Our dealers keep asking for a mobile manipulator: a six-axis collaborative arm on a battery vehicle that drives itself round a small factory, brings parts to a machine, loads it and moves on. Their customers can't afford a fixed robot at every machine. Reckon on 100 a year. The end user should pay about €60,000, so parts and assembly must stay under €30,000. We build machines in small batches: no single tool may cost more than €10,000, and two fitters do all the assembly.

The arm must hold 7 kg, tool included, at full stretch for any length of time. It should reach 900 mm from the shoulder axis to the tool flange, which has to be ISO 9409-1-50-4-M6. Supply a gripper for flat steel parts up to 5 kg that doesn't drop them when the power fails. The vehicle also carries one of our load carriers: base 360 x 430 mm with rounded corners, 200 kg gross. It has to pass an 800 mm doorway. Some aisles are only 1 m wide, and there it must still come up square to a bench alongside. Floors are smooth and indoors, with ramps of 1 in 20 that it climbs fully loaded. On the level I want 1.3 m/s, and three hours' work on a charge. Keep it under 200 kg empty, for tail lifts and for pushing by hand.

People work right beside it. It must see them ahead of it and have an emergency stop at each end. The arm mustn't sag when power goes, and a trapped person must be freed even with main power off. Dealers do the service with hand tools, so they need to reach the electrics with the arm in place and change a faulty joint on site.

The designer's answer:

**What the loads come to**

1. **The worst arm case is full stretch, at rest.** The tool flange is to be 1,028 mm from the shoulder axis, so 7 kg alone gives 7 × 9.81 × 1.028 = 71 N m there. The arm's own weight more than doubles that.
2. **The worst driving case is the loaded ramp.** Vehicle, load and work come to 175 + 200 + 7 = 382 kg. A slope of 5 % and rolling resistance of 2 % ask 382 × 9.81 × 0.07 = 262 N.

**Turning in a 1 m aisle**

3. **Four steered and driven wheels.** Two driven wheels with castors would be cheaper, but that vehicle must turn on the spot to face a bench. A 900 × 640 body with 100 mm corners sweeps a circle of 1,027 mm, too much for the aisle. With each wheel steering ±135°, the vehicle moves sideways without turning.
4. **Bought geared hub motors.** Each gives 15 N m lasting on a 200 mm wheel: 4 × 15 / 0.1 = 600 N against 262 N. At 860°/s they drive at 1.5 m/s.
5. **A hollow 200 W drive steers each wheel.** Its gear gives 0.53 × 121 × 0.75 = 48 N m, just under the 50 at which the program rates it, so that rating must come down. If two diagonal wheels carry everything, dragging one braked wheel round its 22 mm offset takes about 0.7 × 1,900 × 0.022 = 29 N m, plus the twist of the tyre on the floor. The wheel's lead passes through the drive and twists over about 850 mm, 159° a metre on a lead rated for 180.

**An arm and a carrier on one short deck**

6. **The arm stands toward the front, where the deck steps down.** In the middle of the body, its opening would leave 450 − 86 = 364 mm of deck at each end. The carrier's guides need 396 mm.
7. **The carrier stands over a steel frame.** Rails, beams and posts are 30 × 30 × 2 tube. If one 350 mm rail took all 2,000 N at its middle, it would see 175,000 / 1,865 = 94 MPa, against a yield of 235.
8. **The body splits at the arm.** The deck's opening runs out to its front edge, so deck, sides and rear lift and draw off backward. The shelf lifts and draws forward. A closed hole would mean removing the arm for service.

**Holding 7 kg without sagging**

9. **Every joint is a hollow cartridge** with frameless motor, strain wave gear, brake and drive board. The two fitters build and test it on the bench, and a dealer changes it whole. The needs below are estimates with the gripper added on top of 7 kg; gears are taken to pass 75 %.

| Axis | Needs, N m | Motor and gear give | Limit, lasting / peak |
|---|---|---|---|
| J2 | 161 | 1.83 × 121 × 0.75 = 166 | 165 / 200 |
| J3 | 77 | 0.99 × 120 × 0.75 = 89 | 87 / 170 |
| J4 | 32 | 0.44 × 101 × 0.75 = 33 | 33 / 70 |
| J5 | 24 | 33 | 33 / 70 |

   J1 and J6 do little lifting and share the cartridges of J2 and J4; they are limited to 120 and 24 N m lasting. J2's brake holds 3 × 121 = 363 N m with power off.
10. **The elbow gets a cup-type gear.** A hat-type unit of size 25 is about 110 mm across and the elbow only 102. The cup type fits a 97 mm housing. It is longer, so gear and bearing stand out into the forearm. Its crossed roller bearing sees an estimated 44 N m of tilt at rest and can bear about 276.
11. **The links are A356 castings** with walls of 4.5 to 5.5 mm. J2's brake, if it grabs, puts 363,000 / (π × 53.5² × 5) = 8 MPa into the plain tube at the upper arm's far end. The access openings weaken the bends, and those are to be tested. Eight M6 screws at 13.2 kN hold the upper arm by friction: 8 × 13,200 × 0.15 × 0.038 = 602 N m.

**Gripping when the power fails**

12. **Four permanent magnets, released by current.** Suction cups would let go as the vacuum leaks away. Four magnets of 160 N hold 640 N on thick, clean steel; sideways, at a friction of 0.15, that is 96 N against 49 N for 5 kg. Each magnet floats through 2 mm on a spring, so all four poles lie on the work.

**Leads, supply and people**

13. **Power, EtherCAT and control leads run inside the joints**, from board to board. The tool board makes 24 V for the gripper's magnets, 4 × 4.5 = 18 W, and a short lead takes it from the socket on the tool head. A cable along the outside of the arm could catch.
14. **A bought 48 V, 40 Ah battery lies low between the wheels.** It holds 1,920 Wh, or 640 W for three hours. The 24 V equipment takes at most 309 W.
15. **A lidar looks ahead, and depth cameras look to all four sides.** Above 0.3 m/s the vehicle may only drive forward with straight wheels, into the lidar's field. A key and a hand-held pendant free one arm brake at a time from the backup battery.

**Making 100 a year without dear tools**

- Links: sand cast round one core, then machined. A pressure die for a link would break the tool limit, and a cutter can't hollow a closed bend. Each bend has an opening for screwdriver and plugs.
- Link covers and arm collar: printed in PA12, as there are many shapes and few of each.
- Camera pods: moulded in ABS. One shape serves four places, 400 a year, from a two-plate tool without slides.
- Drive housings, flanges, foot and tool head: turned 6061-T6, then drilled.
- Wheel legs and yokes: milled 6061-T6.
- Body: laser-cut and bent 5052-H32, 2 mm walls and 3 mm deck.
- Frame: sawn S235 tube on a laser-cut 6 mm S355 plate, welded on a flat table. The holes that place the arm are finished after welding.
- Bought: motors, gears, bearings, brakes, encoders, hub motors, battery, controllers and sensors.

**Assembly and service**

1. Build and run in the ten cartridges.
2. Weld and coat the frame; fit battery, electrics, skirts and wheel modules.
3. Screw down the arm's foot, fit the collar, and build the arm outward, threading the leads.
4. Add the gripper, then shell, front wall, shelf and hatch.
5. For service, the hatch opens two 340 × 185 mm holes over the electrics, and the shelf lifts off the fuses. To change the battery, a side skirt comes off first.

**Check against the brief**

- 7 kg, tool included: not shown at the flange, where, with the gripper on top, J2 has only an estimated 2 % in hand and J4's gear is just over its catalogue rating of 31 N m. J2's drive board must close its brake at rest too. Nor is it shown on the magnets: with about 5.8 kg there, J4 needs up to 35 N m in a few poses, 6 % over its lasting limit, so its drive board closes the brake whenever J4 stands still there. That holds 0.7 × 101 = 71 N m, and the motor rests. The gear is up to 13 % over its catalogue rating in those poses, so its life has to be worked out.
- Reach: met, 1,028 mm. ISO flange: met.
- 5 kg steel parts: about 32 N m at J4, within its motor's 33 only by estimate, and just over its gear's catalogue rating of 31. Holding them without power: met at rest on thick, clean steel under all four magnets, 96 N against 49. A part under 170 mm long misses the outer two, and 2 × 160 × 0.15 = 48 N lets 5 kg slip: stronger magnets are needed. When the brakes grab, a part slips sideways above (96 − 49) / 5 = 9.4 m/s²; whether the arm stays below that has to be calculated. Grip on thin or oily sheet is to be tested.
- Carrier: met. Its outline fits the pocket of 364 × 434 mm, and a flat base finds nothing in its way there: the hatch lifts by a flat webbing loop at its edge, outside the guides, where a knob would stand 16 mm up inside the pocket. 200 kg: the deck rails hold it by calculation; the path on to the wheels is to be tested.
- Doorway: met, 682 mm with wheels turned and the arm folded inside the body's width. Aisle: met, 682 of 1,000 mm, but sideways only at 0.3 m/s.
- 1.3 m/s: met, 1.5. Ramp: met by calculation.
- Three hours: to be tested.
- Under 200 kg: met by estimate, 175 kg.
- Seeing people: missed low down. The lidar stands 463 mm up and looks over the 400 mm test piece of ISO 3691-4, so it must move lower, and the sides and rear need one too. The arm's force on a person: to be measured against ISO/TS 15066. Freeing a trapped person: provided, to be tested. Stops at both ends: met. No sagging: met by the brakes' ratings, at J3 1.5 × 120 = 180 N m against 77.
- Service with the arm in place, joints changed on site: met.
- Cost and tool limit: not costed. Both must be before release, with the two fitters' hours for 100 a year. Shared cartridges, sand castings, printed covers and bought hub motors serve them.

Trade-offs, all still open:

- The wheels have no suspension, so an uneven floor unloads one of them. The buyer must say how uneven the floors are; one pair of wheels may need a rocking axle.
- The empty base resists tipping with at least 147 × 9.81 × 0.214 = 309 N m. That covers the arm at rest, but not the 430 N m that J2's gear would allow, so the drive boards of J1 and J2 cap their peaks at 200 N m. That isn't enough in every pose: an arm stretched upward also thrusts at the shoulder, 0.70 m over the floor: 200 × (1 + 0.70 / 1.03) = 336 N m. Both brakes can still grab with 363, so the two axes must also slow down until neither a hard stop nor a power cut lifts a wheel in any pose. Slowing only shortens a grab, so the brakes must also grip more softly, and J2's peak must be capped lower while the arm points up. The cap also lengthens J2's stops: at full stretch it leaves 200 − 161 = 39 N m against a downward swing, and from 150° a second 7 kg alone would run on by about 7 × 1.028² × 2.62² / (2 × 39) = 0.65 rad, or 37°. The arm's own weight adds to that, so J2 must also be slow enough to stop short of a person. How far both axes must slow down has to be worked out and tested.

The model below still lets J1 and J2 turn at their full 150° a second. I won't release it before these speeds and the misses above are put right.

design.py (build123d, millimetres) builds the pieces and their assembly, and ends with product, the parts list, where each made piece names the folder of its shop programs. Its other words: bodies: what moves as one, the first standing still; joins: how the copies of a body hold; joints: a tree, each at 0 in the pose drawn; stops: copies that meet at the end of a range; couples: gears, screws, belts and cables; rolls: how it runs on the floor; springs: their two ends; cables: drawn only; order: each copy with the way it comes from, and how far; show: about six seconds of the product at work; along: threaded on before the wire is fixed; carries: the load of its use; yearly: how many are made in a year; spec: the ratings, loads, sizes and flows of such a product; drives: what moves each axis; tools: tool points with their payload. Part 1 of 5:

FILE: design.py
"""Mobile manipulator: a six-axis collaborative arm on a base with four steered and driven wheels."""

import functools
import math
from collections import defaultdict
from dataclasses import dataclass

from build123d import *


# ---------------------------------------------------------------- Screws and fits
# Screws in drives and links are class 10.9. All screws, nuts and studs go in with medium threadlocker, and dowels with retaining compound.
PITCH = {2.5: 0.45, 3: 0.5, 4: 0.7, 5: 0.8, 6: 1, 8: 1.25, 10: 1.5}
TAP_DRILL = {2.5: 2.05, 3: 2.5, 4: 3.3, 5: 4.2, 6: 5, 8: 6.8, 10: 8.5}
CLEAR = {2.5: 2.9, 3: 3.4, 4: 4.5, 5: 5.5, 6: 6.6, 8: 9, 10: 11}
HEAD = {2.5: 4.5, 3: 5.5, 4: 7, 5: 8.5, 6: 10, 8: 13, 10: 16}
COUNTERBORE = {2.5: 5.5, 3: 6.5, 4: 8, 5: 9.5, 6: 11, 8: 14, 10: 18}
KEY = {2.5: 2, 3: 2.5, 4: 3, 5: 4, 6: 5, 8: 6, 10: 8}
SUNK_HEAD = 2.24  # ISO 10642 head over thread diameter
LEAD_IN = 0.5
PILOT_PLAY = 0.04  # comes off the spigot
BOND_GAP, CLOSE_GAP = 0.06, 0.03  # for retaining compound, comes off the shaft; the second where a code ring must run true
PRESS = 0.03
JOURNAL_FIT = 0.005  # k5, under the inner rings of the rotor's bearings


# ---------------------------------------------------------------- Joint drives
@dataclass(frozen=True, eq=False)
class Driver:
    """One size of drive board with its carrier. Places are seen from the board's top; x points to the inside of the link's bend."""

    name: str
    carrier: str
    d: float
    flat: float  # from the middle to its straight edge
    carrier_d: float
    wire: float  # outside of each of the three motor wires
    lead_hole: float
    notch_r: float  # where the leads from inside the drive pass the board
    motor_angle: float
    signal_angle: float
    plugs: dict  # x, y, angle, and the height when mated
    pins: dict  # the large holes of a plug: their distance, how far aside, and their diameter


# Motor wires are 2.5 mm2 and 0.75 mm2, in PTFE
LARGE_DRIVER = Driver("Large drive board", "Large carrier", d=96, flat=22, carrier_d=80, wire=2.9, lead_hole=8, notch_r=37.5, motor_angle=0, signal_angle=90, plugs={
    "power in": (32, 16, 90, 25), "power on": (-6, -37, 0, 25), "power out": (21, 32, 0, 16), "motor": (25, -20, 270, 24), "control in": (41, 10, 90, 8), "control out": (-2, 21, 0, 8),
    "bus in": (19, 12, 90, 7.5), "bus out": (9, 22, 0, 7.5), "brake": (-13, 36, 0, 6), "encoder": (11, 39, 0, 6)},
    pins={"power in": (7.2, 0, 4.5), "power on": (7.2, 0, 4.5), "power out": (5, 0, 2.7), "motor": (21.74, -2.33, 3)})
DRIVER = Driver("Drive board", "Carrier", d=63, flat=30, carrier_d=62, wire=1.6, lead_hole=5, notch_r=26.5, motor_angle=-60, signal_angle=60, plugs={
    "power in": (20, -11, 0, 17), "power out": (22.5, 9.5, 0, 16), "motor": (0, -25.5, 180, 17), "control in": (18, -1, 270, 8), "control out": (11.5, 15.5, 0, 8),
    "bus in": (-14, 12, 0, 7.5), "bus out": (0, 26, 0, 7.5), "brake": (-1.5, 17, 0, 6), "encoder": (-25.5, 6, 90, 6), "aux": (-26, -5, 90, 6)}, pins={"power in": (5, 0, 2.7)})


@dataclass(frozen=True)
class Drive:
    """One size of hollow joint cartridge. The output looks along +z, and the seam between the links is z = 0."""

    name: str
    gear_size: int
    ratio: int
    watts: int
    ring_d: float  # crossed roller bearing and housing flange
    race_d: float  # between its two rings
    mount_pcd: float
    mount_screw: float
    mount_length: float
    spline_d: float
    spline_pcd: float
    spline_screw: float
    spline_length: float
    cup_d: float
    spline_h: float
    race_h: float
    hat_h: float  # the flexspline, where it is screwed on
    flange_h: float
    barrel_d: float  # pilot in the link
    case_d: float  # behind it
    stator_d: float
    stator_bore: float
    stator_h: float
    ball: tuple  # number, bore, outside, width
    waves: int  # of the spring that preloads the two bearings
    seal: tuple  # bore, outside, width
    nose_seal: tuple  # the same, at the output end
    tube: tuple  # outside, bore
    out_h: float
    link_pcd: float
    link_screws: int
    link_screw: float
    link_length: float
    web_h: float
    web_bore: float
    ledge_h: float
    dowel: float
    brake_d: float
    brake_h: float
    cap_screw: float
    driver: Driver

    out_d = property(lambda s: s.spline_d + 2)
    out_pilot_d = property(lambda s: s.cup_d + 4)
    recess = property(lambda s: (s.out_d, s.out_h))  # the mouth of the next link, and its floor
    mouth_d = property(lambda s: s.ring_d + 0.4)
    spigot_d = property(lambda s: s.ring_d - (7 if s.ring_d > 100 else 5))
    out_play = property(lambda s: 0.1 if s.out_d > 100 else PILOT_PLAY)  # more where the recess is milled, not bored
    cap_pcd = property(lambda s: (s.case_d + s.stator_d) / 2)
    lead_r = property(lambda s: (s.stator_d - s.driver.lead_hole) / 2 - 1)
    tube_seat = property(lambda s: s.tube[0] - 0.5)
    journal_d = property(lambda s: s.ball[1])
    stub_d = property(lambda s: s.ball[1] - 1)
    rotor_bore = property(lambda s: s.ball[1] + 3)
    shoulder_d = property(lambda s: s.ball[2] - 3)  # it touches an outer ring only
    centring_d = property(lambda s: s.ball[2] + 5)  # the recess in the brake's face
    z_race = property(lambda s: -s.spline_h)
    z_hat = property(lambda s: s.z_race - s.race_h)
    z_face = property(lambda s: s.z_hat - s.hat_h)
    z_seat = property(lambda s: s.z_face - s.flange_h)
    z_mount = property(lambda s: s.z_race)
    z_spline_head = property(lambda s: s.out_h - s.spline_screw - 0.5)
    z_wave = property(lambda s: s.z_race - 1)
    z_neck = property(lambda s: -3)
    z_nose = property(lambda s: s.nose_seal[2] - PILOT_H)
    z_socket = property(lambda s: s.z_nose)
    z_ball = property(lambda s: s.z_face - 2)
    z_spring = property(lambda s: s.z_ball + s.ball[3] + SPRING_ROOM)
    z_seal = property(lambda s: s.z_spring + 1.5)
    z_boss = property(lambda s: s.z_seal + s.seal[2] + 0.5)
    z_stator = property(lambda s: s.z_ball - 2)
    z_rear = property(lambda s: s.z_stator - s.stator_h - 4)
    z_cap = property(lambda s: s.z_rear - s.ball[3])
    z_rear_ball = property(lambda s: s.z_cap - BRAKE_RECESS)
    z_shoulder = property(lambda s: s.z_rear_ball + s.ball[3])
    z_disc = property(lambda s: s.z_rear_ball - 1.5 - BRAKE_GAP)
    z_brake = property(lambda s: s.z_cap - s.brake_h)
    z_board = property(lambda s: s.z_brake - CARRIER_H - BOARD_GAP)
    z_web = property(lambda s: s.out_h + s.web_h)


class CupDrive(Drive):
    """A cartridge with a cup-type gear, which is slimmer and longer. Its circular spline is fixed, and gear and output bearing stand out into a bell in the next link."""

    out_d = property(lambda s: s.link_pcd + 2 * s.link_screw)
    recess = property(lambda s: (s.spline_d + 2, s.out_h - SPIGOT_H))
    z_race = property(lambda s: s.out_h - OUTPUT_T)
    z_split = property(lambda s: s.z_hat - PILOT_H)
    z_cup = property(lambda s: s.z_hat - ROLLER_LIP)
    z_face = property(lambda s: s.z_cup - FLEX_H)
    z_spline = property(lambda s: s.z_face + s.spline_h)
    z_mount = property(lambda s: s.z_face + SPLINE_RECESS)
    z_spline_head = property(lambda s: s.z_face + s.spline_length - SPLINE_THREAD)
    z_wave = property(lambda s: s.z_face + 0.5)
    z_neck = property(lambda s: s.z_wave + WAVE_HUB_H - 0.5)
    z_nose = property(lambda s: s.z_cup + 1.5 + s.nose_seal[2])
    z_socket = property(lambda s: s.z_race - PILOT_H - 0.5)
    z_ball = property(lambda s: s.z_face - 2.5 - s.seal[2] - SPRING_ROOM - s.ball[3])


# Rings, bolt circles and screws are those of catalogue hat-type strain wave units of sizes 32, 20 and 17
LARGE = Drive("Large", gear_size=32, ratio=121, watts=580, ring_d=142, race_d=112, mount_pcd=132, mount_screw=5, mount_length=40,
              spline_d=110, spline_pcd=100, spline_screw=5, spline_length=30, cup_d=82, spline_h=14, race_h=18, hat_h=4, flange_h=9, barrel_d=100, case_d=99,
              stator_d=88, stator_bore=56, stator_h=30, ball=(6805, 25, 37, 7), waves=6, seal=(25, 32, 4), nose_seal=(22, 28, 4), tube=(18, 16), out_h=12,
              link_pcd=76, link_screws=8, link_screw=6, link_length=20, web_h=9, web_bore=60, ledge_h=12, dowel=6, brake_d=72, brake_h=15, cap_screw=3, driver=LARGE_DRIVER)
MEDIUM = Drive("Medium", gear_size=20, ratio=121, watts=200, ring_d=90, race_d=72, mount_pcd=84, mount_screw=3, mount_length=35,
               spline_d=70, spline_pcd=62, spline_screw=3, spline_length=25, cup_d=51, spline_h=10, race_h=15, hat_h=3, flange_h=8, barrel_d=72, case_d=71,
               stator_d=60, stator_bore=36, stator_h=28, ball=(6804, 20, 32, 7), waves=6, seal=(20, 26, 4), nose_seal=(18, 24, 3), tube=(14, 12), out_h=10,
               link_pcd=44, link_screws=6, link_screw=5, link_length=16, web_h=7, web_bore=34, ledge_h=11, dowel=5, brake_d=60, brake_h=14, cap_screw=3, driver=DRIVER)
SMALL = Drive("Small", gear_size=17, ratio=101, watts=140, ring_d=80, race_d=61, mount_pcd=74, mount_screw=3, mount_length=30,
              spline_d=60, spline_pcd=54, spline_screw=3, spline_length=20, cup_d=43, spline_h=9, race_h=12, hat_h=3, flange_h=6, barrel_d=67, case_d=66,
              stator_d=56, stator_bore=35, stator_h=22, ball=(6803, 17, 26, 5), waves=5, seal=(17, 23, 3), nose_seal=(15, 21, 3), tube=(12, 10), out_h=8,
              link_pcd=36, link_screws=6, link_screw=4, link_length=12, web_h=5, web_bore=28, ledge_h=11, dowel=4, brake_d=56, brake_h=12, cap_screw=2.5, driver=DRIVER)
# The elbow has a catalogue cup-type component set of size 25, high torque (CSG-25-120-2A), and a crossed roller ring of its own
ELBOW_DRIVE = CupDrive("Elbow", gear_size=25, ratio=-120, watts=310, ring_d=97, race_d=52, mount_pcd=91, mount_screw=3, mount_length=20,
                       spline_d=85, spline_pcd=75, spline_screw=4, spline_length=50, cup_d=63.5, spline_h=10, race_h=10, hat_h=3, flange_h=11, barrel_d=82, case_d=81,
                       stator_d=70, stator_bore=46, stator_h=26, ball=(6804, 20, 32, 7), waves=6, seal=(20, 26, 4), nose_seal=(15, 21, 3), tube=(12, 10), out_h=46,
                       link_pcd=46, link_screws=8, link_screw=5, link_length=16, web_h=7, web_bore=34, ledge_h=11, dowel=5, brake_d=60, brake_h=14, cap_screw=3, driver=DRIVER)
FLEX_H, FLEX_ROOM, WAVE_H, WAVE_HUB_H = 34, 66, 9, 12  # the cup's length and the bore in which it flexes; the wave generator at its rim and its hub
BOSS_D, BOSS_BORE, BOSS_PCD, BOSS_SCREWS, BOSS_SCREW, BOSS_LENGTH = 40, 20, 30, 8, 6, 25  # the cup's closed end
SPLINE_PILOT, SPLINE_PILOT_H, SPLINE_RECESS, SPLINE_THREAD = 67, 3, 2, 7
ROLLER_BORE, ROLLER_D, ROLLER_SHOULDERS, ROLLER_LIP, OUTPUT_T = 40, 65, (47, 58), 3, 10  # CRBH 4010
RING_HOLES = 12  # on a hat-type unit, two hold the reducer to its housing, and ten the drive in its link
SPLINE_SCREWS = 16  # they pass the output torque by friction
LINER_T = 0.5  # nylon sleeve in which the cables twist
SEAM = 0.5  # each link stands back so far from the seam
SPIGOT_H, PILOT_H = 5, 1.5
SEAL_HEEL, SEAL_GRIP = 1.2, 0.3  # the seam seal's body, and how far it is drawn into spigot and mouth
STRETCH = 0.021  # rubber bushes and plugs are drawn as sold, so much over their holes
# The rear bearing is the fixed one, and takes the wave generator's thrust both ways: up to 270 N
SLIDE, SPRING_ROOM, SPRING_T, SPRING_SET = 0.02, 2, 0.3, 0.2  # the front bearing slides in the housing; its wave spring is drawn so far into both
BRAKE_RECESS, CAP_SPIGOT_H, BRAKE_DISC_T, BRAKE_GAP = 2, 1.5, 3, 0.1
CAP_SCREW_LENGTH, CAP_ANGLE, BRAKE_FLANGE_H, BRAKE_PILOT = 16, 30, 3, 56
CARRIER_H, CARRIER_BORE, CARRIER_FLOOR, CARRIER_PCD, CARRIER_SEAT = 9.5, 42, 7.5, 50, 6  # depths count from the brake's back
TUBE_BALL, TUBE_BALL_DEPTH = (6704, 20, 27, 4), 12.5  # it carries the rear end of the cable tube
CODE_RINGS, CODE_DEPTH, HEAD_DEPTH = (30, 32, 40), 5, 5.5  # outside of the output's ring, inside and outside of the motor's
LEAD_HOLE, STANDOFF_H = 5, 10
NOTCH_L = 20  # every notch for leads runs out of its rim
BOARD_GAP, BOARD_BORE, BOARD_T = 5, 20, 1.6
GAP_PAD, GAP_PAD_AT = (7, 19), (15.5, -20.5)  # under the large board's lower switches
DOWEL_LENGTH = 10


# ---------------------------------------------------------------- Arm links
@dataclass(frozen=True)
class Link:
    """A cast pipe bend. It starts at its seam along +z, turns at the height `rise`, and ends at x = `reach`."""

    rise: float
    reach: float
    r_in: float
    r_bend: float
    r_out: float
    full: float  # how square the outer bend is; 0.55 is a circle
    wall: float
    driven_by: Drive  # whose bolt circle its first end has
    holds: Drive  # whose seat its far end has
    cover: tuple  # level over the corner, half length and half width of the opening, screws from the middle, the opening's shift toward the far end
    cover_angle: float = 45  # between the cover's face and the near seam


SHOULDER = Link(222, 109, 74, 74, 74, 0.58, 5, None, LARGE, (24, 56, 34, 41, 0))
UPPER_ARM = Link(80, 367, 74, 60, 56, 0.7, 5, LARGE, None, (6, 66, 44, 53, 3.5))
ELBOW = Link(83, 110.5, 56, 51, 51, 0.68, 4.5, None, ELBOW_DRIVE, (5, 51, 34, 41, 2.5))
FOREARM = Link(75, 267, 51, 48, 43, 0.7, 4.5, ELBOW_DRIVE, SMALL, (12, 42, 28, 34, 9), 35)
WRIST = Link(83, 114, 43, 43, 43, 0.68, 4.5, SMALL, SMALL, (8, 38, 24, 30, 5.5))
HAND = Link(69, 168, 43, 44, 44, 0.66, 5.5, SMALL, SMALL, (3, 36, 23, 30, 0.5))
CREASE = 8  # radius inside each bend
WEB_STOCK = 2  # the cast web is so much thicker than its faced ring
CORE_R = 4
BELL_R = 12  # the forearm's room curves so round the bell in which the elbow's gear stands
COVER_WALL, COVER_LIP, COVER_PLAY, COVER_LEDGE, COVER_SEAT = 2.5, 2, 1.5, 5, 3
GASKET_LAND, GASKET_W, GASKET_T, GASKET_GROOVE = 1, 2.5, 1.5, 1  # foam, squeezed by a third
COVER_SCREW, COVER_SCREW_LENGTH = 3, 8
COVER_RIM = 0.8  # the forearm's flatter cover ends in a blunt edge
# The fixed joint between upper arm and elbow
SPLICE_D, SPLICE_H, SPLICE_BORE, SPLICE_PCD, SPLICE_WEB, SPLICE_DEPTH = 90, 4, 40, 54, 8, 13
SPLICE_SCREW, SPLICE_SCREWS, SPLICE_LENGTH, SPLICE_DOWEL = 6, 6, 20, 6
FOOT_H, FOOT_BORE = 77.5, 126
FOOT_FLANGE_D, FOOT_FLANGE_T, FOOT_PCD, FOOT_ANGLE, FOOT_SCREW, FOOT_DOWEL = 178, 10, 164, 55, 8, 6  # screwed from above
FOOT_SLOT = 7  # over the second dowel, along the line to the first
ARM_X, ARM_Z = 172, 402
POSE = (27.5, -5, 59, -42, -52, -51.5)  # J1 to J6, from the upright arm
LIMITS = (175, 175, 175, 175, 175, 215)
LAMP_X, LAMP_L, LAMP_W, LAMP_SEAT, LAMP_LEAD_X, LENS = 116, 54, 30, 41, 104, (62, 46, 1.5)
VENT_X, VENT_ANGLE, VENT_D = 44, 22, 5  # on the shoulder's side, under the second axis
POD_X, POD_L, POD_D, POD_OFFSET, POD_SCREW_X, POD_LEAD_X = 90, 76, 58, 58, 108, 121
EYE_D, EYE_L = 22, 24
LAMP_TAPE = 0.15

# ---------------------------------------------------------------- Tool
HEAD_D, HEAD_H, HEAD_BORE, HEAD_PCD = 88, 46, 66, 77
FLANGE_Z, FLANGE_H = 60, 10
ISO_FACE, ISO_PCD, ISO_RECESS, ISO_DOWEL = 63, 50, 31.5, 6  # ISO 9409-1-50-4-M6
ISO_DEPTH, ISO_THREAD, ISO_DOWEL_DEPTH = 6, 10, 7  # all blind, so that the wrist stays shut
TOOL_BOARD_D, TOOL_BOARD_BORE, TOOL_BOARD_PITCH, TOOL_BOARD_Z, SOCKET_Z, SOCKET_ANGLE = 64, 16, 52, 23, 35, 122
TOOL_PLUGS = {"power": (0, 24.5, 270), "bus": (0, -19, 180), "socket": (-17, 2, 90)}  # the first two lie flat and open toward the middle
ADAPTER_H = 10
STRUT_X, STRUT_T, STRUT_H, STRUT_SCREW_Y = 21, 8, 20, 5.5
PLATE_L, PLATE_W, PLATE_T, PLATE_TILT = 250, 76, 15, 25
PLATE_AT = (0, -17, 100)  # middle of its upper rear edge, from the flange
STRUT_FEET = (22, 34)  # screws, from that edge
MAGNET_XS, MAGNET_Y, MAGNET_D, MAGNET_H = (-100, -50, 50, 100), 20, 30, 18
BRIDGE_W, BRIDGE_H, BRIDGE_BAR, BRIDGE_T = 46, 30, 6, 8
# Each magnet floats on a shoulder screw in its bridge, so that all four poles lie on the work
MAGNET_PROUD, MAGNET_STROKE, MAGNET_STEM, MAGNET_THREAD = 1, 2, 6, 9
GUIDE_SCREW_D, GUIDE_SCREW_THREAD, GUIDE_SCREW_HEAD, GUIDE_SCREW_HOLE = 4, (3, 7), (7, 3), 4.2
COIL_WIRE, COIL_D, COIL_TURNS, COIL_FREE = 0.6, 7.6, 8, 30  # it presses with 3.3 N, and with 4.1 N at the end of the stroke

# ---------------------------------------------------------------- Body
BODY_L, BODY_W, BODY_R = 900, 640, 100
BODY_Z, DECK_Z, SHELF_Z = 240, 525, 455
WALL_T, DECK_T = 2, 3
SLOPE_X, SLOPE_R = (150, 226), (60, 5)  # top and foot of the slope
ARM_HOLE_R = 86
# The two halves of a collar fill that opening flush, to 3 from the turning shoulder; foam seals them to deck, shelf and foot
FILLER_GAP, SLEEVE_BORE, SLEEVE_NECK, SLEEVE_WALL, SLEEVE_Z = 1, 154, 150, 3, 436
LAP_W, LAP_DEPTH, LAP_FOAM, NECK_FOAM_Z = 10, 6.5, (6, 5), 446  # the lap lies under the sheet, and its foam is squeezed by 30 %
COLLAR_PCD, COLLAR_ANGLE, COLLAR_SCREW, COLLAR_SEAT, COLLAR_LEG = 208, 30, 4, 13, 10  # its legs stand on the arm plate
SHELF_X, PANEL_GAP = 242, 0.6  # the shelf unscrews, over the fuses and contactors
LUG, LUG_T, LUG_HOLE, LUG_SCREW, SHELL_LUG_X, FRONT_LUG_Y = 20, 8, 11, 4, 260, 160  # welded inside the walls
HATCH_X, HATCH_L, HATCH_W, HATCH_R, HATCH_T = -170, 430, 500, 35, 4
GUIDE_PITCH, GUIDE_LEG, GUIDE_W, GUIDE_H = (380, 450), 34, 16, 6
LOOP_X, LOOP, LOOP_SPOTS = -375, (60, 25, 2), [(0, -7), (0, 7)]  # a flat webbing loop lifts the hatch; it is screwed on outside the guides
WINDOW_W, WINDOW_H, WINDOW_R, WINDOW_Z, SIDE_WINDOW_X = 98, 56, 8, 484, 5
FRONT_WINDOW_Z, ANTENNA_Y = 405, 150
CAMERA, CAMERA_TILT, CAMERA_BACK, CAMERA_PITCH = (90, 25, 25), 20, (31, 11), 45
POD_WALL, POD_DRAFT, POD_LEDGE, POD_LEDGE_DEPTH = 3, 1.5, 2, 7
CUP_D, CUP_DEPTH, STOP_HOLE = 64, 16, 22  # 22 panel hole, IEC 60947-5-1
REAR_STOP_Y, PANEL_Z, FRONT_STOP = -78, 378, (288, 245)
STATUS_YS, STATUS_D = (0, 50, 100), 8
BUTTON_YS, KEY_Y, BUTTON_D, BUTTON_BODY = (-100, -140), -180, 19, 32  # power and reset buttons and the release key, in the front wall
POCKET_W, POCKET_H, POCKET_DEPTH, POCKET_Z, POCKET_PORT = 180, 64, 38, 305, (-82, -24)  # the arm's release pendant lies in the front wall
PENDANT, PENDANT_X, PENDANT_LEAD_D = (110, 46, 24), 31, 3.5
PENDANT_MAGNET, KEEPER_D, KEEPER_T = (20, 2), 40, 1.5  # a magnet on its back holds it to a steel disc
CLEAT_X, CLEAT_D, CLEAT_HEAD = -56, 22, 44  # its lead is wound on this
AIR_SLOT, AIR_PITCH, AIR_SLOTS, AIR_Y, AIR_Z = (36, 4), 8, 16, 140, 422  # two rows in the front wall let the fans' air out
LIDAR_X, LIDAR_W, LIDAR_PLATE_T, LIDAR_PITCH = 352, 58, 8, 44
BUSH_D, BUSH_BORE, BUSH_L = 16, 11, 11  # where leads pass the shelf and the floor

# ---------------------------------------------------------------- Skirts and frame
SKIRT_T, FLOOR_Z, FLOOR_T = 1.5, 72, 4
SIDE_SKIRT_Y, SIDE_SKIRT_X, SIDE_SKIRT_R = 305, 227.5, 40
END_SKIRT_X, END_SKIRT_Y, END_SKIRT_FLAT, END_SKIRT_R, END_SKIRT_ANGLE = 435, 112, 108, 25, 20
SKIRT_SCREW_ZS = (110, 205)
LIGHT_Z, LIGHT_H, SIDE_LIGHT_L, END_LIGHT_L, LIGHT_SCREW = 181, 16, 330, 186, 7
CONTACT_X, CONTACT_Y, CONTACT = -410, 55, (44, 36, 15)
SKID, SKID_STUD = (203, 280), 12
TUBE, TUBE_WALL, TUBE_R = 30, 2, 3
RIVET_NUT_D, RIVET_NUT_L = 7, 11
CHASSIS_T, SILL_Y, SILL_L = 6, 160, 840
SIDE_POST_Y, END_POST_X = 200, 260
BEAM_L, RAIL_YS = 510, (-225, 0, 225)
PEDESTAL_PITCH, ARM_PLATE_W, ARM_PLATE_T, ARM_PLATE_BORE = 150, 196, 12, 80
GUSSET_H, GUSSET_T, PILLAR_PITCH, PILLAR_THREAD = 110, 6, 172, 8
CHASSIS_TOP, FLOOR_TOP, FRAME_TOP = BODY_Z + CHASSIS_T, FLOOR_Z + FLOOR_T, DECK_Z - DECK_T
BEAM_XS = (HATCH_X - GUIDE_PITCH[0] / 2, HATCH_X + GUIDE_PITCH[0] / 2)

# ---------------------------------------------------------------- Wheel modules
STEER_X, STEER_Y, STEER_Z, STEER_RANGE = 354, 236, 232, 135
WHEEL_D, WHEEL_W, WHEEL_OFFSET, RIM_D = 200, 64, 22, 180
DISC_T, DISC_PCD, DISC_SCREWS, DISC_CROWN = 5, 166, 8, (150, 110, 1.5)
AXLE_D, AXLE_FLATS, AXLE_NUT_H, COLLAR_D = 16, 13, 14.8, 50
POT_D, POT_FLANGE_D, POT_PCD, POT_SCREW = 100, 140, 124, 6
STOP_PIN, STOP_PIN_R, STOP_PIN_ANGLE, STOP_PIN_DEPTH = 6, 52, -18, 15.5  # in the yoke
STOP_PIN_LENGTH, STOP_PIN_FIT = 20, 0.01  # a hardened dowel to ISO 8734, m6
STOP_RANGE, STOP_GROOVE = STEER_RANGE + 5, (6.5, 4)  # it meets the ends of a groove in the pot
YOKE_Z, YOKE_R = 206, 50
LEG_W, LEG_Y, LEG_T, LEG_NECK, LEG_STEP_Z, LEG_SCREW_X = 120, 25, 28, 22, 168, 48
HUB_LEAD_D, NUT_BORE, NUT_DEPTH = 8.5, 40, 18
# The hub motor's lead passes the rim in a groove of the leg, under a guard whose land squeezes it by 0.5; heights count from the axle
GROOVE_W, GROOVE_DEPTH, LAND_YS, LAND_DEPTH = 9, 5, (56, 78), 3
GUARD_W, GUARD_T, GUARD_YS, GUARD_CHANNEL = 34, 11, (27, 93), 9
GUARD_SCREW, GUARD_SCREW_PITCH, GUARD_SCREW_Y, GUARD_SCREW_SEAT = 4, 22, 76, LEG_NECK - 4.5
# From the land to its driver it twists freely, in wide bends and through a ring on a deck post: over 850 or more, so by under 160 degrees a metre
RING_Z, RING_BORE, RING_WIRE, RING_OFF, RING_STUD, TWIST_R = 416, 16, 4, 14, 8, 60
# A sensor in the chassis sees a nose of the yoke while the wheel stands within 10 degrees of straight ahead
SENSOR_R, SENSOR_D, SENSOR_L, SENSOR_GAP, SENSOR_NUT = 84, 12, 50, 1, (17, 4)
NOSE_TIP, NOSE_W, NOSE_FILLET = 91, 28, 12

# ---------------------------------------------------------------- Electrics
BATTERY, BATTERY_X, BATTERY_PLAY, BATTERY_SOCKET = (240, 400, 140), -30, 1, (110, 30, 15)
BAY_W, BAY_T, BAY_MOUTH, BAY_FLARE = 20, 6, 60, 25  # the guide on the floor: its bars, and the length and spread of its mouth
BATTERY_EAR_T, BATTERY_SCREW, BATTERY_SCREW_Z, BATTERY_LUG_H = 3, 6, 24, 30
FAN_XS, FAN_W, FAN_PITCH = (-330, 330), 80, 71.5
POWER_BOARD, POWER_BOARD_X, POWER_BOARD_PITCH = (100, 160), 350, (88, 148)
EAR, STUD_H, POLE = 14, 8, 7  # the plus stud of each pair lies so far over its middle, the minus stud under it
TERMINALS = {"supply": (-34, 0), "right driver": (34, -56), "resistor": (34, -28), "arm": (34, 0), "steering": (34, 28), "left driver": (34, 56)}  # on the power board
FUSE_X, MAXI_X, MAXI_BRANCHES = 12, 8, ("arm", "resistor")  # the 40 A fuses sit in MAXI holders of 50 A, the others in ATO holders of 30 A
FUSE_SPOTS = {name: (MAXI_X if name in MAXI_BRANCHES else FUSE_X, y + POLE - 2) for name, (_, y) in TERMINALS.items() if name != "supply"}  # the middles of the holders
ATO_PEG, MAXI_LEG, MAXI_LEG_PITCHES = 2.4, 3.9, (12.7, 29.5)  # holes for the holders: Littelfuse 178.6165, Keystone 3555-2
# Flanged units on the chassis: size, places, screw, screws across each flange
UNITS = {
    "Backup battery": ((100, 46, 70), [(172, 118)], 4, (0,)),
    "Main breaker": ((70, 36, 70), [(172, -118)], 4, (0,)),
    "Arm controller": ((200, 250, 95), [(-112, 0)], 5, (-100, 100)),
    "Navigation computer": ((130, 200, 70), [(-310, 0)], 4, (-80, 80)),
    "Inertial sensor": ((40, 36, 20), [(-300, 122)], 4, (0,)),
    "Wheel driver": ((170, 90, 40), [(-150, -240), (-150, 240)], 4, (0,)),
    "Converter": ((120, 80, 40), [(70, 240)], 4, (0,)),
    "Safety controller": ((110, 80, 60), [(70, -240)], 4, (0,)),
    "Router": ((80, 70, 30), [(202, 240)], 4, (0,)),
    "Braking resistor": ((90, 50, 25), [(220, -271)], 4, (0,)),
    "Contactor": ((50, 46, 62), [(350, -112), (350, 112)], 4, (0,)),
}
CHASSIS_WINDOWS = [(-112, 0, 170, 210), (-310, 0, 100, 160), (-150, -240, 140, 60), (-150, 240, 140, 60), (70, -240, 80, 50), (70, 240, 90, 50),
                   (POWER_BOARD_X, 0, 60, 100), (ARM_X, 0, 110, 110), (280, 0, 24, 200), (-412, 0, 24, 200), (-20, -290, 50, 24), (-20, 290, 50, 24)]


# ================================================================ Features
def polar(r, angle):
    return r * math.cos(math.radians(angle)), r * math.sin(math.radians(angle))


def circle_of(pcd, count, start=0):
    return [polar(pcd / 2, start + 360 * k / count) for k in range(count)]


def corners(length, width, x=0, y=0):
    return [(x + i * length / 2, y + j * width / 2) for i in (-1, 1) for j in (-1, 1)]


def chamfered(profile):
    """(diameter, z) corners as (radius, z) points; a third value breaks that corner."""
    points = [Vector(p[0] / 2, p[1]) for p in profile]
    out = []
    for k, (corner, p) in enumerate(zip(profile, points)):
        near = (points[k - 1], points[(k + 1) % len(points)])
        out += [p + (q - p).normalized() * corner[2] for q in near] if len(corner) > 2 else [p]
    return [(p.X, p.Y) for p in out]


def turned(profile, on=Plane.XY, mode=Mode.ADD):
    """Revolves a half section about the normal of a plane."""
    section = Face(Wire.make_polygon([on.from_local_coords((r, 0, z)) for r, z in chamfered(profile)]))
    revolve(section, Axis(on.origin, on.z_dir), mode=mode)


def ring_profile(outside, bore, low, high, edge=0.3):
    return [(bore, low, edge), (outside, low, edge), (outside, high, edge), (bore, high, edge)]


def rods(spots, d, low, high, on=Plane.XY, mode=Mode.ADD):
    with Locations(on.offset((low + high) / 2)), Locations(*spots):
        Cylinder(d / 2, high - low, mode=mode)


def holes(spots, d, low, high, on=Plane.XY):
    rods(spots, d, low, high, on, Mode.SUBTRACT)


def drilled_depth(size, thread):
    return thread + 2 * PITCH[size]


def tapped(spots, size, thread, on):
    """Blind tapped holes into the face that the plane lies on."""
    holes(spots, size, -thread, 1, on)
    holes(spots, TAP_DRILL[size], -drilled_depth(size, thread), 0, on)


def countersunk(spots, size, through, on):
    with Locations(on), Locations(*spots):
        CounterSinkHole(CLEAR[size] / 2, SUNK_HEAD * size / 2, through + 1, 90)


def block(length, width, low, high, radius=0, at=(0, 0), on=Plane.XY, mode=Mode.ADD):
    with BuildSketch(on.offset(low), mode=Mode.PRIVATE) as outline, Locations(at):
        if radius >= min(length, width) / 2:
            SlotOverall(max(length, width), min(length, width), rotation=90 * (width > length))
        elif radius:
            RectangleRounded(length, width, radius)
        else:
            Rectangle(length, width)
    extrude(outline.sketch, high - low, on.z_dir, mode=mode)


def facing_down(z):
    return Plane((0, 0, z), x_dir=(1, 0, 0), z_dir=(0, 0, -1))


def flipped(spots):
    """The same places, as a plane that faces down counts them."""
    return [(x, -y) for x, y in spots]


def make_ring(outside, bore, low, high):
    with BuildPart() as ring:
        turned(ring_profile(outside, bore, low, high))
    return ring.part


# ================================================================ Standard parts
def make_screw(standard, size, length):
    button = {3: (5.7, 1.65), 4: (7.6, 2.2), 5: (9.5, 2.75), 6: (10.5, 3.3)}
    with BuildPart() as screw:
        if standard == "ISO4762":
            top, head = size, [(size, 0), (HEAD[size], 0), (HEAD[size], size, size / 10)]
        elif standard == "ISO7380":
            d, top = button[size]
            head = [(size, 0), (d, 0), (d, 0.15 * top), (0.9 * d, 0.4 * top), (0.6 * d, top)]
        else:
            top, head = 0, [(size, -0.62 * size), (SUNK_HEAD * size, 0)]
        turned([(0, -length), (size, -length, size / 10), *head, (0, top)])
        with BuildSketch(Plane.XY.offset(top)):
            RegularPolygon(KEY[size] / 2 * (1 if standard == "ISO4762" else 0.8), 6, major_radius=False)
        extrude(amount=-0.4 * size, mode=Mode.SUBTRACT)
    return screw.part


def make_dowel(d, length=DOWEL_LENGTH):
    with BuildPart() as dowel:
        turned([(0, 0), (d, 0, d / 10), (d, length, d / 10), (0, length)])
    return dowel.part


def make_standoff(size=3, flats=5, height=STANDOFF_H, stud=5, thread=7):
    with BuildPart() as standoff:
        with BuildSketch():
            RegularPolygon(flats / 2, 6, major_radius=False, rotation=30)
        extrude(amount=height)
        rods([(0, 0)], size, -stud, 0)
        holes([(0, 0)], size, height - thread, height)
    return standoff.part


def make_nut(size, flats, height):
    with BuildPart() as nut:
        with BuildSketch():
            RegularPolygon(flats / 2, 6, major_radius=False)
            Circle(size / 2, mode=Mode.SUBTRACT)
        extrude(amount=height)
    return nut.part


# ================================================================ Joint cartridge
def mount_spots(s):
    return [spot for k, spot in enumerate(circle_of(s.mount_pcd, RING_HOLES)) if k % (RING_HOLES // 2) or s is ELBOW_DRIVE]


def unit_spots(s):
    return circle_of(s.mount_pcd, 2)


def spline_spots(s):
    return circle_of(s.spline_pcd, SPLINE_SCREWS)


def spline_thread(s):
    return SPLINE_THREAD + 2 * PITCH[s.spline_screw]


def link_spots(s):
    return circle_of(s.link_pcd, s.link_screws, 180 / s.link_screws * (s in (LARGE, ELBOW_DRIVE)))


def dowel_spot(s):
    return polar(s.link_pcd / 2, 90)


def cap_spots(s):
    return circle_of(s.cap_pcd, 3, CAP_ANGLE)


def cap_thread(s):
    return CAP_SCREW_LENGTH - BRAKE_FLANGE_H - s.ball[3] + 1


def lead_spot(s):
    return polar(s.lead_r, -s.driver.motor_angle)


STANDOFF_SPOTS, CARRIER_SPOTS = circle_of(CARRIER_PCD, 3), circle_of(CARRIER_PCD, 3, 90)


def housing_profile(s):
    seal_d, ball_d = s.seal[1], s.ball[2] + SLIDE
    barrel, pilot, boss = s.barrel_d - PILOT_PLAY, s.race_d - PILOT_PLAY, s.ball[2] + 6
    if s is ELBOW_DRIVE:
        face = [(s.ring_d, s.z_mount, 0.3), (s.spline_d, s.z_mount, 0.3), (s.spline_d, s.z_face), (FLEX_ROOM, s.z_face), (FLEX_ROOM, s.z_boss)]
    else:
        face = [(s.ring_d, s.z_face, 0.3), (pilot, s.z_face), (pilot, s.z_face + PILOT_H, 0.3), (boss, s.z_face + PILOT_H), (boss, s.z_boss, LEAD_IN)]
    return [(s.stator_d, s.z_rear, LEAD_IN), (s.case_d, s.z_rear, 0.3), (s.case_d, s.z_seat - s.ledge_h - 2), (barrel, s.z_seat - s.ledge_h), (barrel, s.z_seat),
            (s.ring_d, s.z_seat, LEAD_IN), *face, (seal_d, s.z_boss, LEAD_IN), (seal_d, s.z_seal), (s.journal_d + 2, s.z_seal), (s.journal_d + 2, s.z_spring),
            (ball_d, s.z_spring), (ball_d, s.z_ball, LEAD_IN), (s.stator_d - 3, s.z_ball), (s.stator_d - 3, s.z_stator), (s.stator_d, s.z_stator)]


def make_housing(s):
    with BuildPart() as housing:
        turned(housing_profile(s))
        holes(mount_spots(s), CLEAR[s.mount_screw], s.z_seat, s.z_mount)
        if s is ELBOW_DRIVE:
            tapped(spline_spots(s), s.spline_screw, spline_thread(s), Plane.XY.offset(s.z_face))
        else:
            holes(unit_spots(s), s.mount_screw, s.z_seat, s.z_face)
        tapped(flipped(cap_spots(s)), s.cap_screw, cap_thread(s), facing_down(s.z_rear))
    return housing.part


def cap_profile(s):
    """The fixed bearing's outer ring is bonded in, between the shoulder and the brake; the spigot round it centres the brake."""
    pilot, bore, front = s.stator_d - PILOT_PLAY, s.ball[2] + CLOSE_GAP, s.z_rear + 2
    spigot, back = s.centring_d - CLOSE_GAP, s.z_cap - CAP_SPIGOT_H
    return [(bore, back, LEAD_IN), (spigot, back, 0.3), (spigot, s.z_cap), (s.case_d, s.z_cap, 0.3), (s.case_d, s.z_rear, 0.3), (pilot, s.z_rear), (pilot, front, LEAD_IN),
            (s.shoulder_d, front, LEAD_IN), (s.shoulder_d, s.z_shoulder), (bore, s.z_shoulder)]


def make_cap(s):
    with BuildPart() as cap:
        turned(cap_profile(s))
        holes(cap_spots(s), CLEAR[s.cap_screw], s.z_cap, s.z_rear + 2)
        holes([lead_spot(s)], s.driver.lead_hole, s.z_cap, s.z_rear + 2)
    return cap.part


def make_wave_spring(s):
    """It lies in the housing and pushes the front bearing's outer ring toward the fixed bearing, so both run without play."""
    low, high = s.z_spring - SPRING_ROOM - SPRING_SET, s.z_spring + SPRING_SET - SPRING_T
    wave = lambda d: Edge.make_spline([Vector(*spot, (low, high)[k % 2]) for k, spot in enumerate(circle_of(d, 2 * s.waves))], periodic=True)
    with BuildPart() as spring:
        extrude(Face.make_surface_from_curves(wave(s.ball[2] - 0.4), wave(s.ball[2] - 5)), SPRING_T, (0, 0, 1))
    return spring.part


def shaft_profile(s):
    bore, stub, journal, seat = s.tube[0] + 1, s.stub_d + PRESS, s.journal_d + JOURNAL_FIT, s.rotor_bore - BOND_GAP
    rear, z_rotor, nose = s.z_brake - 3.5, s.z_stator - 3, s.nose_seal[0]
    return [(bore, rear, 0.3), (stub, rear, LEAD_IN), (stub, s.z_rear_ball + 0.2), (journal, s.z_rear_ball + 0.7), (journal, s.z_shoulder), (seat, s.z_shoulder, 0.3), (seat, z_rotor),
            (seat + 3, z_rotor), (seat + 3, s.z_ball - 1.5, 0.3), (seat, s.z_ball - 1.5), (seat, s.z_ball), (journal, s.z_ball), (journal, s.z_wave - 0.2),
            (stub, s.z_wave + 0.3), (stub, s.z_neck), (nose, s.z_neck + 1), (nose, s.z_nose, 0.4), (bore, s.z_nose, 0.2)]


def make_shaft(s):
    with BuildPart() as shaft:
        turned(shaft_profile(s))
    return shaft.part


def output_profile(s):
    """Its bore holds the second shaft seal, and behind that the cable tube."""
    outside, pilot, socket, (nose, seal_d, _) = s.out_d - s.out_play, s.out_pilot_d - PILOT_PLAY, s.tube_seat + BOND_GAP, s.nose_seal
    return [(seal_d, -PILOT_H, 0.3), (pilot, -PILOT_H, 0.3), (pilot, 0), (outside, 0, 0.3), (outside, s.out_h, LEAD_IN), (s.tube[1], s.out_h, LEAD_IN), (s.tube[1], s.out_h - 1.5),
            (socket, s.out_h - 1.5), (socket, s.z_nose + 0.5, 0.3), (nose + 2, s.z_nose + 0.5), (nose + 2, s.z_nose), (seal_d, s.z_nose)]


def make_output(s):
    with BuildPart() as output:
        turned(output_profile(s))
        holes(spline_spots(s), CLEAR[s.spline_screw], -PILOT_H, s.out_h)
        holes(spline_spots(s), COUNTERBORE[s.spline_screw], s.z_spline_head, s.out_h)
        holes(link_spots(s), s.link_screw, -PILOT_H, s.out_h)
        holes([dowel_spot(s)], s.dowel, s.out_h - DOWEL_LENGTH / 2, s.out_h)
    return output.part


def tube_profile(s):
    """Both ends are turned true: one is bonded into the output flange, and the other into the code ring's hub."""
    (outside, bore), rear, front = s.tube, s.z_brake - TUBE_BALL_DEPTH, s.out_h - 1.5
    hub, z_hub = s.tube_seat - CLOSE_GAP, s.z_brake - 3
    return [(bore, rear, 0.2), (hub, rear, 0.3), (hub, z_hub), (outside, z_hub + 0.5), (outside, s.z_socket - 0.5), (s.tube_seat, s.z_socket), (s.tube_seat, front, 0.3), (bore, front, 0.2)]


def make_tube(s):
    with BuildPart() as tube:
        turned(tube_profile(s))
    return tube.part


def make_liner(s):
    with BuildPart() as liner:
        turned(ring_profile(s.tube[1] - BOND_GAP, s.tube[1] - 2 * LINER_T, s.z_board, s.out_h + 3, 0.15))
    return liner.part


def make_flexspline(s):
    """The teeth of the reducer are left off"""
    with BuildPart() as flexspline:
        turned([(s.race_d, s.z_face, 0.3), (s.ring_d, s.z_face), (s.ring_d, s.z_hat), (s.race_d, s.z_hat), (s.race_d, s.z_face + 2.8), (s.cup_d, s.z_face + 2.8),
                (s.cup_d, -2), (s.cup_d - 1.6, -2), (s.cup_d - 1.6, s.z_face + 2), (s.race_d, s.z_face + 2)])
        holes(mount_spots(s) + unit_spots(s), CLEAR[s.mount_screw], s.z_face, s.z_hat)
    return flexspline.part


def make_outer_race(s):
    with BuildPart() as race:
        middle = s.z_race - s.race_h / 2
        turned([(s.race_d + 0.1, s.z_hat), (s.ring_d, s.z_hat), (s.ring_d, s.z_race, 0.3), (s.race_d + 0.1, s.z_race), (s.race_d + 0.1, middle + 1.5),
                (s.race_d + 3.1, middle), (s.race_d + 0.1, middle - 1.5)])
        holes(mount_spots(s) + unit_spots(s), CLEAR[s.mount_screw], s.z_hat, s.z_race)
    return race.part


def make_inner_race(s):
    """The inner ring, with the crossed rollers as a ridge"""
    with BuildPart() as race:
        middle = s.z_race - s.race_h / 2
        turned([(s.cup_d + 3, s.z_hat + 1), (s.race_d, s.z_hat + 1), (s.race_d, middle - 1.5), (s.race_d + 3, middle), (s.race_d, middle + 1.5),
                (s.race_d, s.z_race), (s.cup_d + 3, s.z_race)])
        holes(spline_spots(s), s.spline_screw, s.z_hat, s.z_race)
    return race.part


def make_circular_spline(s):
    with BuildPart() as spline:
        turned([(s.cup_d + 0.2, s.z_race), (s.spline_d, s.z_race), (s.spline_d, 0, 0.3), (s.out_pilot_d, 0, 0.3), (s.out_pilot_d, -2), (s.cup_d + 0.2, -2)])
        holes(spline_spots(s), CLEAR[s.spline_screw], s.z_race, 0)
    return spline.part

def make_wave_generator(s):
    with BuildPart() as generator:
        turned([(s.stub_d, s.z_race - 1, 0.3), (s.stub_d + 8, s.z_race - 1), (s.stub_d + 8, s.z_race + 1), (s.cup_d - 1.8, s.z_race + 1, 0.3),
                (s.cup_d - 1.8, -2.5, 0.3), (s.stub_d, -2.5, 0.3)])
    return generator.part


def make_stator(s):
    with BuildPart() as stator:
        outside, low = s.stator_d - BOND_GAP, s.z_stator - s.stator_h
        turned([(s.stator_bore + 2, low), (outside - 2, low, 1), (outside - 2, low + 3), (outside, low + 3), (outside, s.z_stator, 0.3),
                (s.stator_bore, s.z_stator, 1), (s.stator_bore, low + 3), (s.stator_bore + 2, low + 3)])
    return stator.part


def make_rotor(s):
    return make_ring(s.stator_bore - 1, s.rotor_bore, s.z_stator - s.stator_h + 3, s.z_stator - 3)


def make_ball_ring(ball, inner):
    """The balls are a ridge on the inner ring"""
    _, bore, outside, width = ball
    side, track = (bore, bore + 0.32 * (outside - bore)) if inner else (outside, bore + 0.32 * (outside - bore) + 0.1)
    with BuildPart() as ring:
        turned([(side, width, 0.3), (side, 0, 0.3), (track, 0, 0.3), (track, width / 2 - 1), (track + 2, width / 2), (track, width / 2 + 1), (track, width, 0.3)])
    return ring.part


def make_shaft_seal(bore, outside, width):
    """It stands on its back; the open side looks at the grease."""
    with BuildPart() as seal:
        turned([(bore + 1.6, 0), (outside, 0, 0.3), (outside, width), (outside - 2, width), (outside - 2, 1), (bore + 2.6, 1), (bore + 1.6, width - 0.5), (bore, width - 1)])
    return seal.part


def make_seam_seal(s):
    """It grips the spigot; only its thin lip, which points outward, runs in the mouth."""
    with BuildPart() as seal:
        bore, heel, tip, low = s.spigot_d - 2 * SEAL_GRIP, s.spigot_d + 2 * SEAL_HEEL, s.mouth_d + 2 * SEAL_GRIP, SEAM - SPIGOT_H
        turned([(bore, low), (heel, low), (tip, low + 1.4), (tip, low + 1.9), (heel, low + 0.8), (heel, SEAM), (bore, SEAM)])
    return seal.part


def make_lead_bush(s):
    hole = s.driver.lead_hole
    return make_ring(hole * (1 + STRETCH), hole - 1.4, s.z_cap, s.z_rear + 2)


def notch_outline(r, width, angle):
    """A slot for leads, from its round end about the radius r outward."""
    with BuildSketch(mode=Mode.PRIVATE) as outline, Locations(polar(r + NOTCH_L / 2, angle)):
        SlotCenterToCenter(NOTCH_L, width, rotation=angle)
    return outline.sketch


def make_brake(s):
    """Its centring recess goes over the cap's spigot, and the floor of that shuts the fixed bearing in."""
    with BuildPart() as brake:
        bore, room, flange = s.journal_d + 4, s.brake_d - 18, s.z_cap - BRAKE_FLANGE_H
        pilot, plate, armature = BRAKE_PILOT - PILOT_PLAY, s.z_disc + BRAKE_GAP, s.z_disc - BRAKE_DISC_T - BRAKE_GAP
        turned([(bore, s.z_brake), (pilot, s.z_brake, LEAD_IN), (pilot, s.z_brake + 2), (s.brake_d, s.z_brake + 2), (s.brake_d, flange), (s.case_d, flange), (s.case_d, s.z_cap),
                (s.centring_d, s.z_cap, 0.3), (s.centring_d, s.z_rear_ball), (s.shoulder_d, s.z_rear_ball), (s.shoulder_d, plate), (room, plate), (room, armature), (bore, armature)])
        holes(cap_spots(s), CLEAR[s.cap_screw], s.z_brake, s.z_cap)
        holes(cap_spots(s), COUNTERBORE[s.cap_screw] + 0.5, s.z_brake, flange)
        holes(CARRIER_SPOTS, 3, s.z_brake, s.z_brake + 7)
        extrude(Plane.XY.offset(s.z_brake) * notch_outline(min(s.lead_r, s.driver.notch_r), s.driver.lead_hole, -s.driver.motor_angle), s.brake_h, (0, 0, 1), mode=Mode.SUBTRACT)
    return brake.part


def make_brake_disc(s):
    """Its hub is pressed home on the fixed bearing's inner ring, which sets the disc's place in the brake."""
    with BuildPart() as disc:
        hub, rim, back = s.journal_d + 3, s.brake_d - 20, s.z_disc - BRAKE_DISC_T
        turned([(s.stub_d, s.z_brake - 1, 0.3), (hub, s.z_brake - 1), (hub, back), (rim, back), (rim, s.z_disc), (hub, s.z_disc),
                (hub, s.z_rear_ball, 0.3), (s.stub_d, s.z_rear_ball, 0.3)])
    return disc.part


def make_motor_encoder(s):
    with BuildPart() as encoder:
        z, bore, (_, inside, outside) = s.z_brake, s.stub_d + PRESS + BOND_GAP, CODE_RINGS
        turned([(bore, z - 1, 0.3), (bore, z - 3.5), (inside, z - 3.5), (inside, z - CODE_DEPTH), (outside, z - CODE_DEPTH), (outside, z - 1, 1)])
    return encoder.part


def make_output_encoder(s):
    """Its hub stops on the end of the cable tube, and runs in the carrier's bearing."""
    with BuildPart() as encoder:
        z, end, hub = s.z_brake - CODE_DEPTH, s.z_brake - TUBE_BALL_DEPTH, TUBE_BALL[1]
        turned([(s.tube_seat, z + 1, 0.3), (CODE_RINGS[0], z + 1), (CODE_RINGS[0], z), (hub, z), (hub, end - 1, 0.3), (s.tube[1], end - 1), (s.tube[1], end), (s.tube_seat, end)])
    return encoder.part


def make_read_head():
    """It reads both code rings by induction, each all round and by coils of its own; z = 0 is the brake's back."""
    return make_ring(CARRIER_BORE - 0.1, TUBE_BALL[1] + 1, -CARRIER_FLOOR, -HEAD_DEPTH)


def carrier_profile(b):
    """The cup on the brake's back that holds read head, tube bearing and drive board, and takes the board's heat."""
    ball_d, width = TUBE_BALL[2] + CLOSE_GAP, TUBE_BALL[3]
    boss, z_shoulder = TUBE_BALL[2] + 5, width - TUBE_BALL_DEPTH
    return [(BRAKE_PILOT, PILOT_H, 0.3), (b.carrier_d, PILOT_H, 0.3), (b.carrier_d, -CARRIER_H, LEAD_IN), (boss, -CARRIER_H), (boss, -TUBE_BALL_DEPTH, 0.3), (ball_d, -TUBE_BALL_DEPTH, 0.3),
            (ball_d, z_shoulder), (ball_d - 2.5, z_shoulder), (ball_d - 2.5, -CARRIER_FLOOR), (CARRIER_BORE, -CARRIER_FLOOR), (CARRIER_BORE, 0, LEAD_IN), (BRAKE_PILOT, 0)]


def notches(b, signal_r):
    """The ways of the motor's wires and of the thin leads, seen from the board's top."""
    return [notch_outline(b.notch_r, b.lead_hole, b.motor_angle), notch_outline(signal_r, LEAD_HOLE, b.signal_angle)]


def make_carrier(b):
    with BuildPart() as carrier:
        turned(carrier_profile(b))
        holes(CARRIER_SPOTS, CLEAR[3], -CARRIER_H, 0)
        holes(CARRIER_SPOTS, COUNTERBORE[3], -CARRIER_H, -CARRIER_SEAT)
        holes(STANDOFF_SPOTS, 3, -CARRIER_H, 0)
        for notch in notches(b, CARRIER_BORE / 2):
            extrude(facing_down(PILOT_H) * notch, CARRIER_H + PILOT_H, (0, 0, -1), mode=Mode.SUBTRACT)
    return carrier.part


def make_gap_pad():
    with BuildPart() as pad:
        block(*GAP_PAD, -BOARD_GAP, 0, 1, GAP_PAD_AT)
    return pad.part


def make_drive_board(b):
    with BuildPart() as board:
        with BuildSketch():
            Circle(b.d / 2)
            split(bisect_by=Plane.YZ.offset(-b.flat), keep=Keep.TOP)
            add(notches(b, b.notch_r), mode=Mode.SUBTRACT)
        extrude(amount=BOARD_T)
        holes([(0, 0)], BOARD_BORE, 0, BOARD_T)
        holes(STANDOFF_SPOTS, 3.2, 0, BOARD_T)
        for name, (pitch, aside, d) in b.pins.items():
            x, y, angle, _ = b.plugs[name]
            holes([(-pitch / 2, aside), (pitch / 2, aside)], d, 0, BOARD_T, Plane((x, y, 0), x_dir=(*polar(1, angle), 0)))
    return board.part


# ================================================================ The elbow's gear head
BOSS_SPOTS = circle_of(BOSS_PCD, BOSS_SCREWS)


def make_cup_flexspline(s):
    """The teeth of the reducer are left off"""
    with BuildPart() as flexspline:
        floor = s.z_cup - s.hat_h
        turned([(BOSS_BORE, floor), (BOSS_BORE, s.z_cup, 0.3), (BOSS_D, s.z_cup), (BOSS_D, floor + 0.8), (s.cup_d, floor + 0.8),
                (s.cup_d, s.z_face), (s.cup_d - 1.6, s.z_face), (s.cup_d - 1.6, floor)])
        holes(BOSS_SPOTS, CLEAR[BOSS_SCREW], floor, s.z_cup)
    return flexspline.part


def make_cup_circular_spline(s):
    with BuildPart() as spline:
        outside, pilot, front = s.spline_d - PILOT_PLAY, SPLINE_PILOT - PILOT_PLAY, s.z_spline + SPLINE_PILOT_H
        turned([(s.cup_d + 0.2, s.z_face), (outside, s.z_face, 0.3), (outside, s.z_spline, 0.3), (pilot, s.z_spline), (pilot, front, 0.3), (s.cup_d + 0.2, front, 0.3)])
        holes(spline_spots(s), CLEAR[s.spline_screw], s.z_face, s.z_spline)
    return spline.part


def make_cup_wave_generator(s):
    with BuildPart() as generator:
        rim, hub = s.z_wave + WAVE_H, s.z_wave + WAVE_HUB_H
        turned([(s.stub_d, s.z_wave, 0.3), (s.cup_d - 1.8, s.z_wave, 0.3), (s.cup_d - 1.8, rim, 0.3), (s.stub_d + 8, rim), (s.stub_d + 8, hub), (s.stub_d, hub, 0.3)])
    return generator.part


def make_roller_ring(s, inner):
    """The crossed rollers are a ridge on the inner ring"""
    side, track = (ROLLER_BORE, s.race_d) if inner else (ROLLER_D, s.race_d + 0.1)
    with BuildPart() as ring:
        middle = s.z_race - s.race_h / 2
        turned([(side, s.z_race, 0.3), (side, s.z_hat, 0.3), (track, s.z_hat), (track, middle - 1.5), (track + 3, middle), (track, middle + 1.5), (track, s.z_race)])
    return ring.part


def gear_case_profile(s):
    """It sits on the circular spline's pilot; its spigot centres the bearing cap and shuts the outer race in."""
    shoulder, recess = ROLLER_SHOULDERS[1], s.z_spline + SPLINE_PILOT_H + 0.5
    return [(SPLINE_PILOT, s.z_spline, LEAD_IN), (s.spline_d, s.z_spline, 0.3), (s.spline_d, s.z_split, 0.3), (ROLLER_D, s.z_split), (ROLLER_D, s.z_hat, 0.3),
            (shoulder, s.z_hat, 0.3), (shoulder, s.z_cup - 1, 0.3), (FLEX_ROOM, s.z_cup - 1), (FLEX_ROOM, recess), (SPLINE_PILOT, recess)]


def make_gear_case(s):
    with BuildPart() as case:
        turned(gear_case_profile(s))
        holes(spline_spots(s), CLEAR[s.spline_screw], s.z_spline, s.z_split)
    return case.part


def bearing_cap_profile(s):
    shoulder, bore, front = ROLLER_SHOULDERS[1], ROLLER_D + CLOSE_GAP, s.z_race + ROLLER_LIP
    return [(bore, s.z_split, 0.3), (s.spline_d, s.z_split, 0.3), (s.spline_d, front, 0.3), (shoulder, front, 0.3), (shoulder, s.z_race, 0.3), (bore, s.z_race)]


def make_bearing_cap(s):
    with BuildPart() as cap:
        turned(bearing_cap_profile(s))
        holes(spline_spots(s), CLEAR[s.spline_screw], s.z_split, s.z_spline_head)
        holes(spline_spots(s), COUNTERBORE[s.spline_screw], s.z_spline_head, s.z_race + ROLLER_LIP)
    return cap.part


def output_hub_profile(s):
    """It centres the flexspline and carries the inner race; its bore holds the second shaft seal, and centres the output flange."""
    pilot, seat, shoulder, (nose, seal_d, width) = BOSS_BORE - PILOT_PLAY, ROLLER_BORE - CLOSE_GAP, ROLLER_SHOULDERS[0], s.nose_seal
    back = s.z_cup - s.hat_h + 0.5
    return [(nose + 2, back, 0.3), (pilot, back, 0.3), (pilot, s.z_cup), (shoulder, s.z_cup, 0.3), (shoulder, s.z_hat, 0.3), (seat, s.z_hat), (seat, s.z_race, LEAD_IN),
            (seal_d, s.z_race, 0.3), (seal_d, s.z_nose - width), (nose + 2, s.z_nose - width)]


def make_output_hub(s):
    with BuildPart() as hub:
        turned(output_hub_profile(s))
        holes(BOSS_SPOTS, CLEAR[BOSS_SCREW], s.z_cup, s.z_race)
    return hub.part


def cup_output_profile(s):
    """It seats on the hub and shuts the inner race in; its bore holds the cable tube."""
    outside, pilot, socket, shoulder = s.out_d - s.out_play, s.nose_seal[1] - PILOT_PLAY, s.tube_seat + BOND_GAP, ROLLER_SHOULDERS[0]
    return [(socket, s.z_race - PILOT_H, 0.3), (pilot, s.z_race - PILOT_H, 0.3), (pilot, s.z_race), (shoulder, s.z_race), (shoulder, s.z_race + 1), (outside, s.z_race + 1, 0.3),
            (outside, s.out_h, LEAD_IN), (s.tube[1], s.out_h, LEAD_IN), (s.tube[1], s.out_h - 1.5), (socket, s.out_h - 1.5)]


def make_cup_output(s):
    with BuildPart() as output:
        turned(cup_output_profile(s))
        holes(BOSS_SPOTS, BOSS_SCREW, s.z_race, s.out_h)
        holes(link_spots(s), s.link_screw, s.z_race, s.out_h)
        holes([dowel_spot(s)], s.dowel, s.out_h - DOWEL_LENGTH / 2, s.out_h)
    return output.part
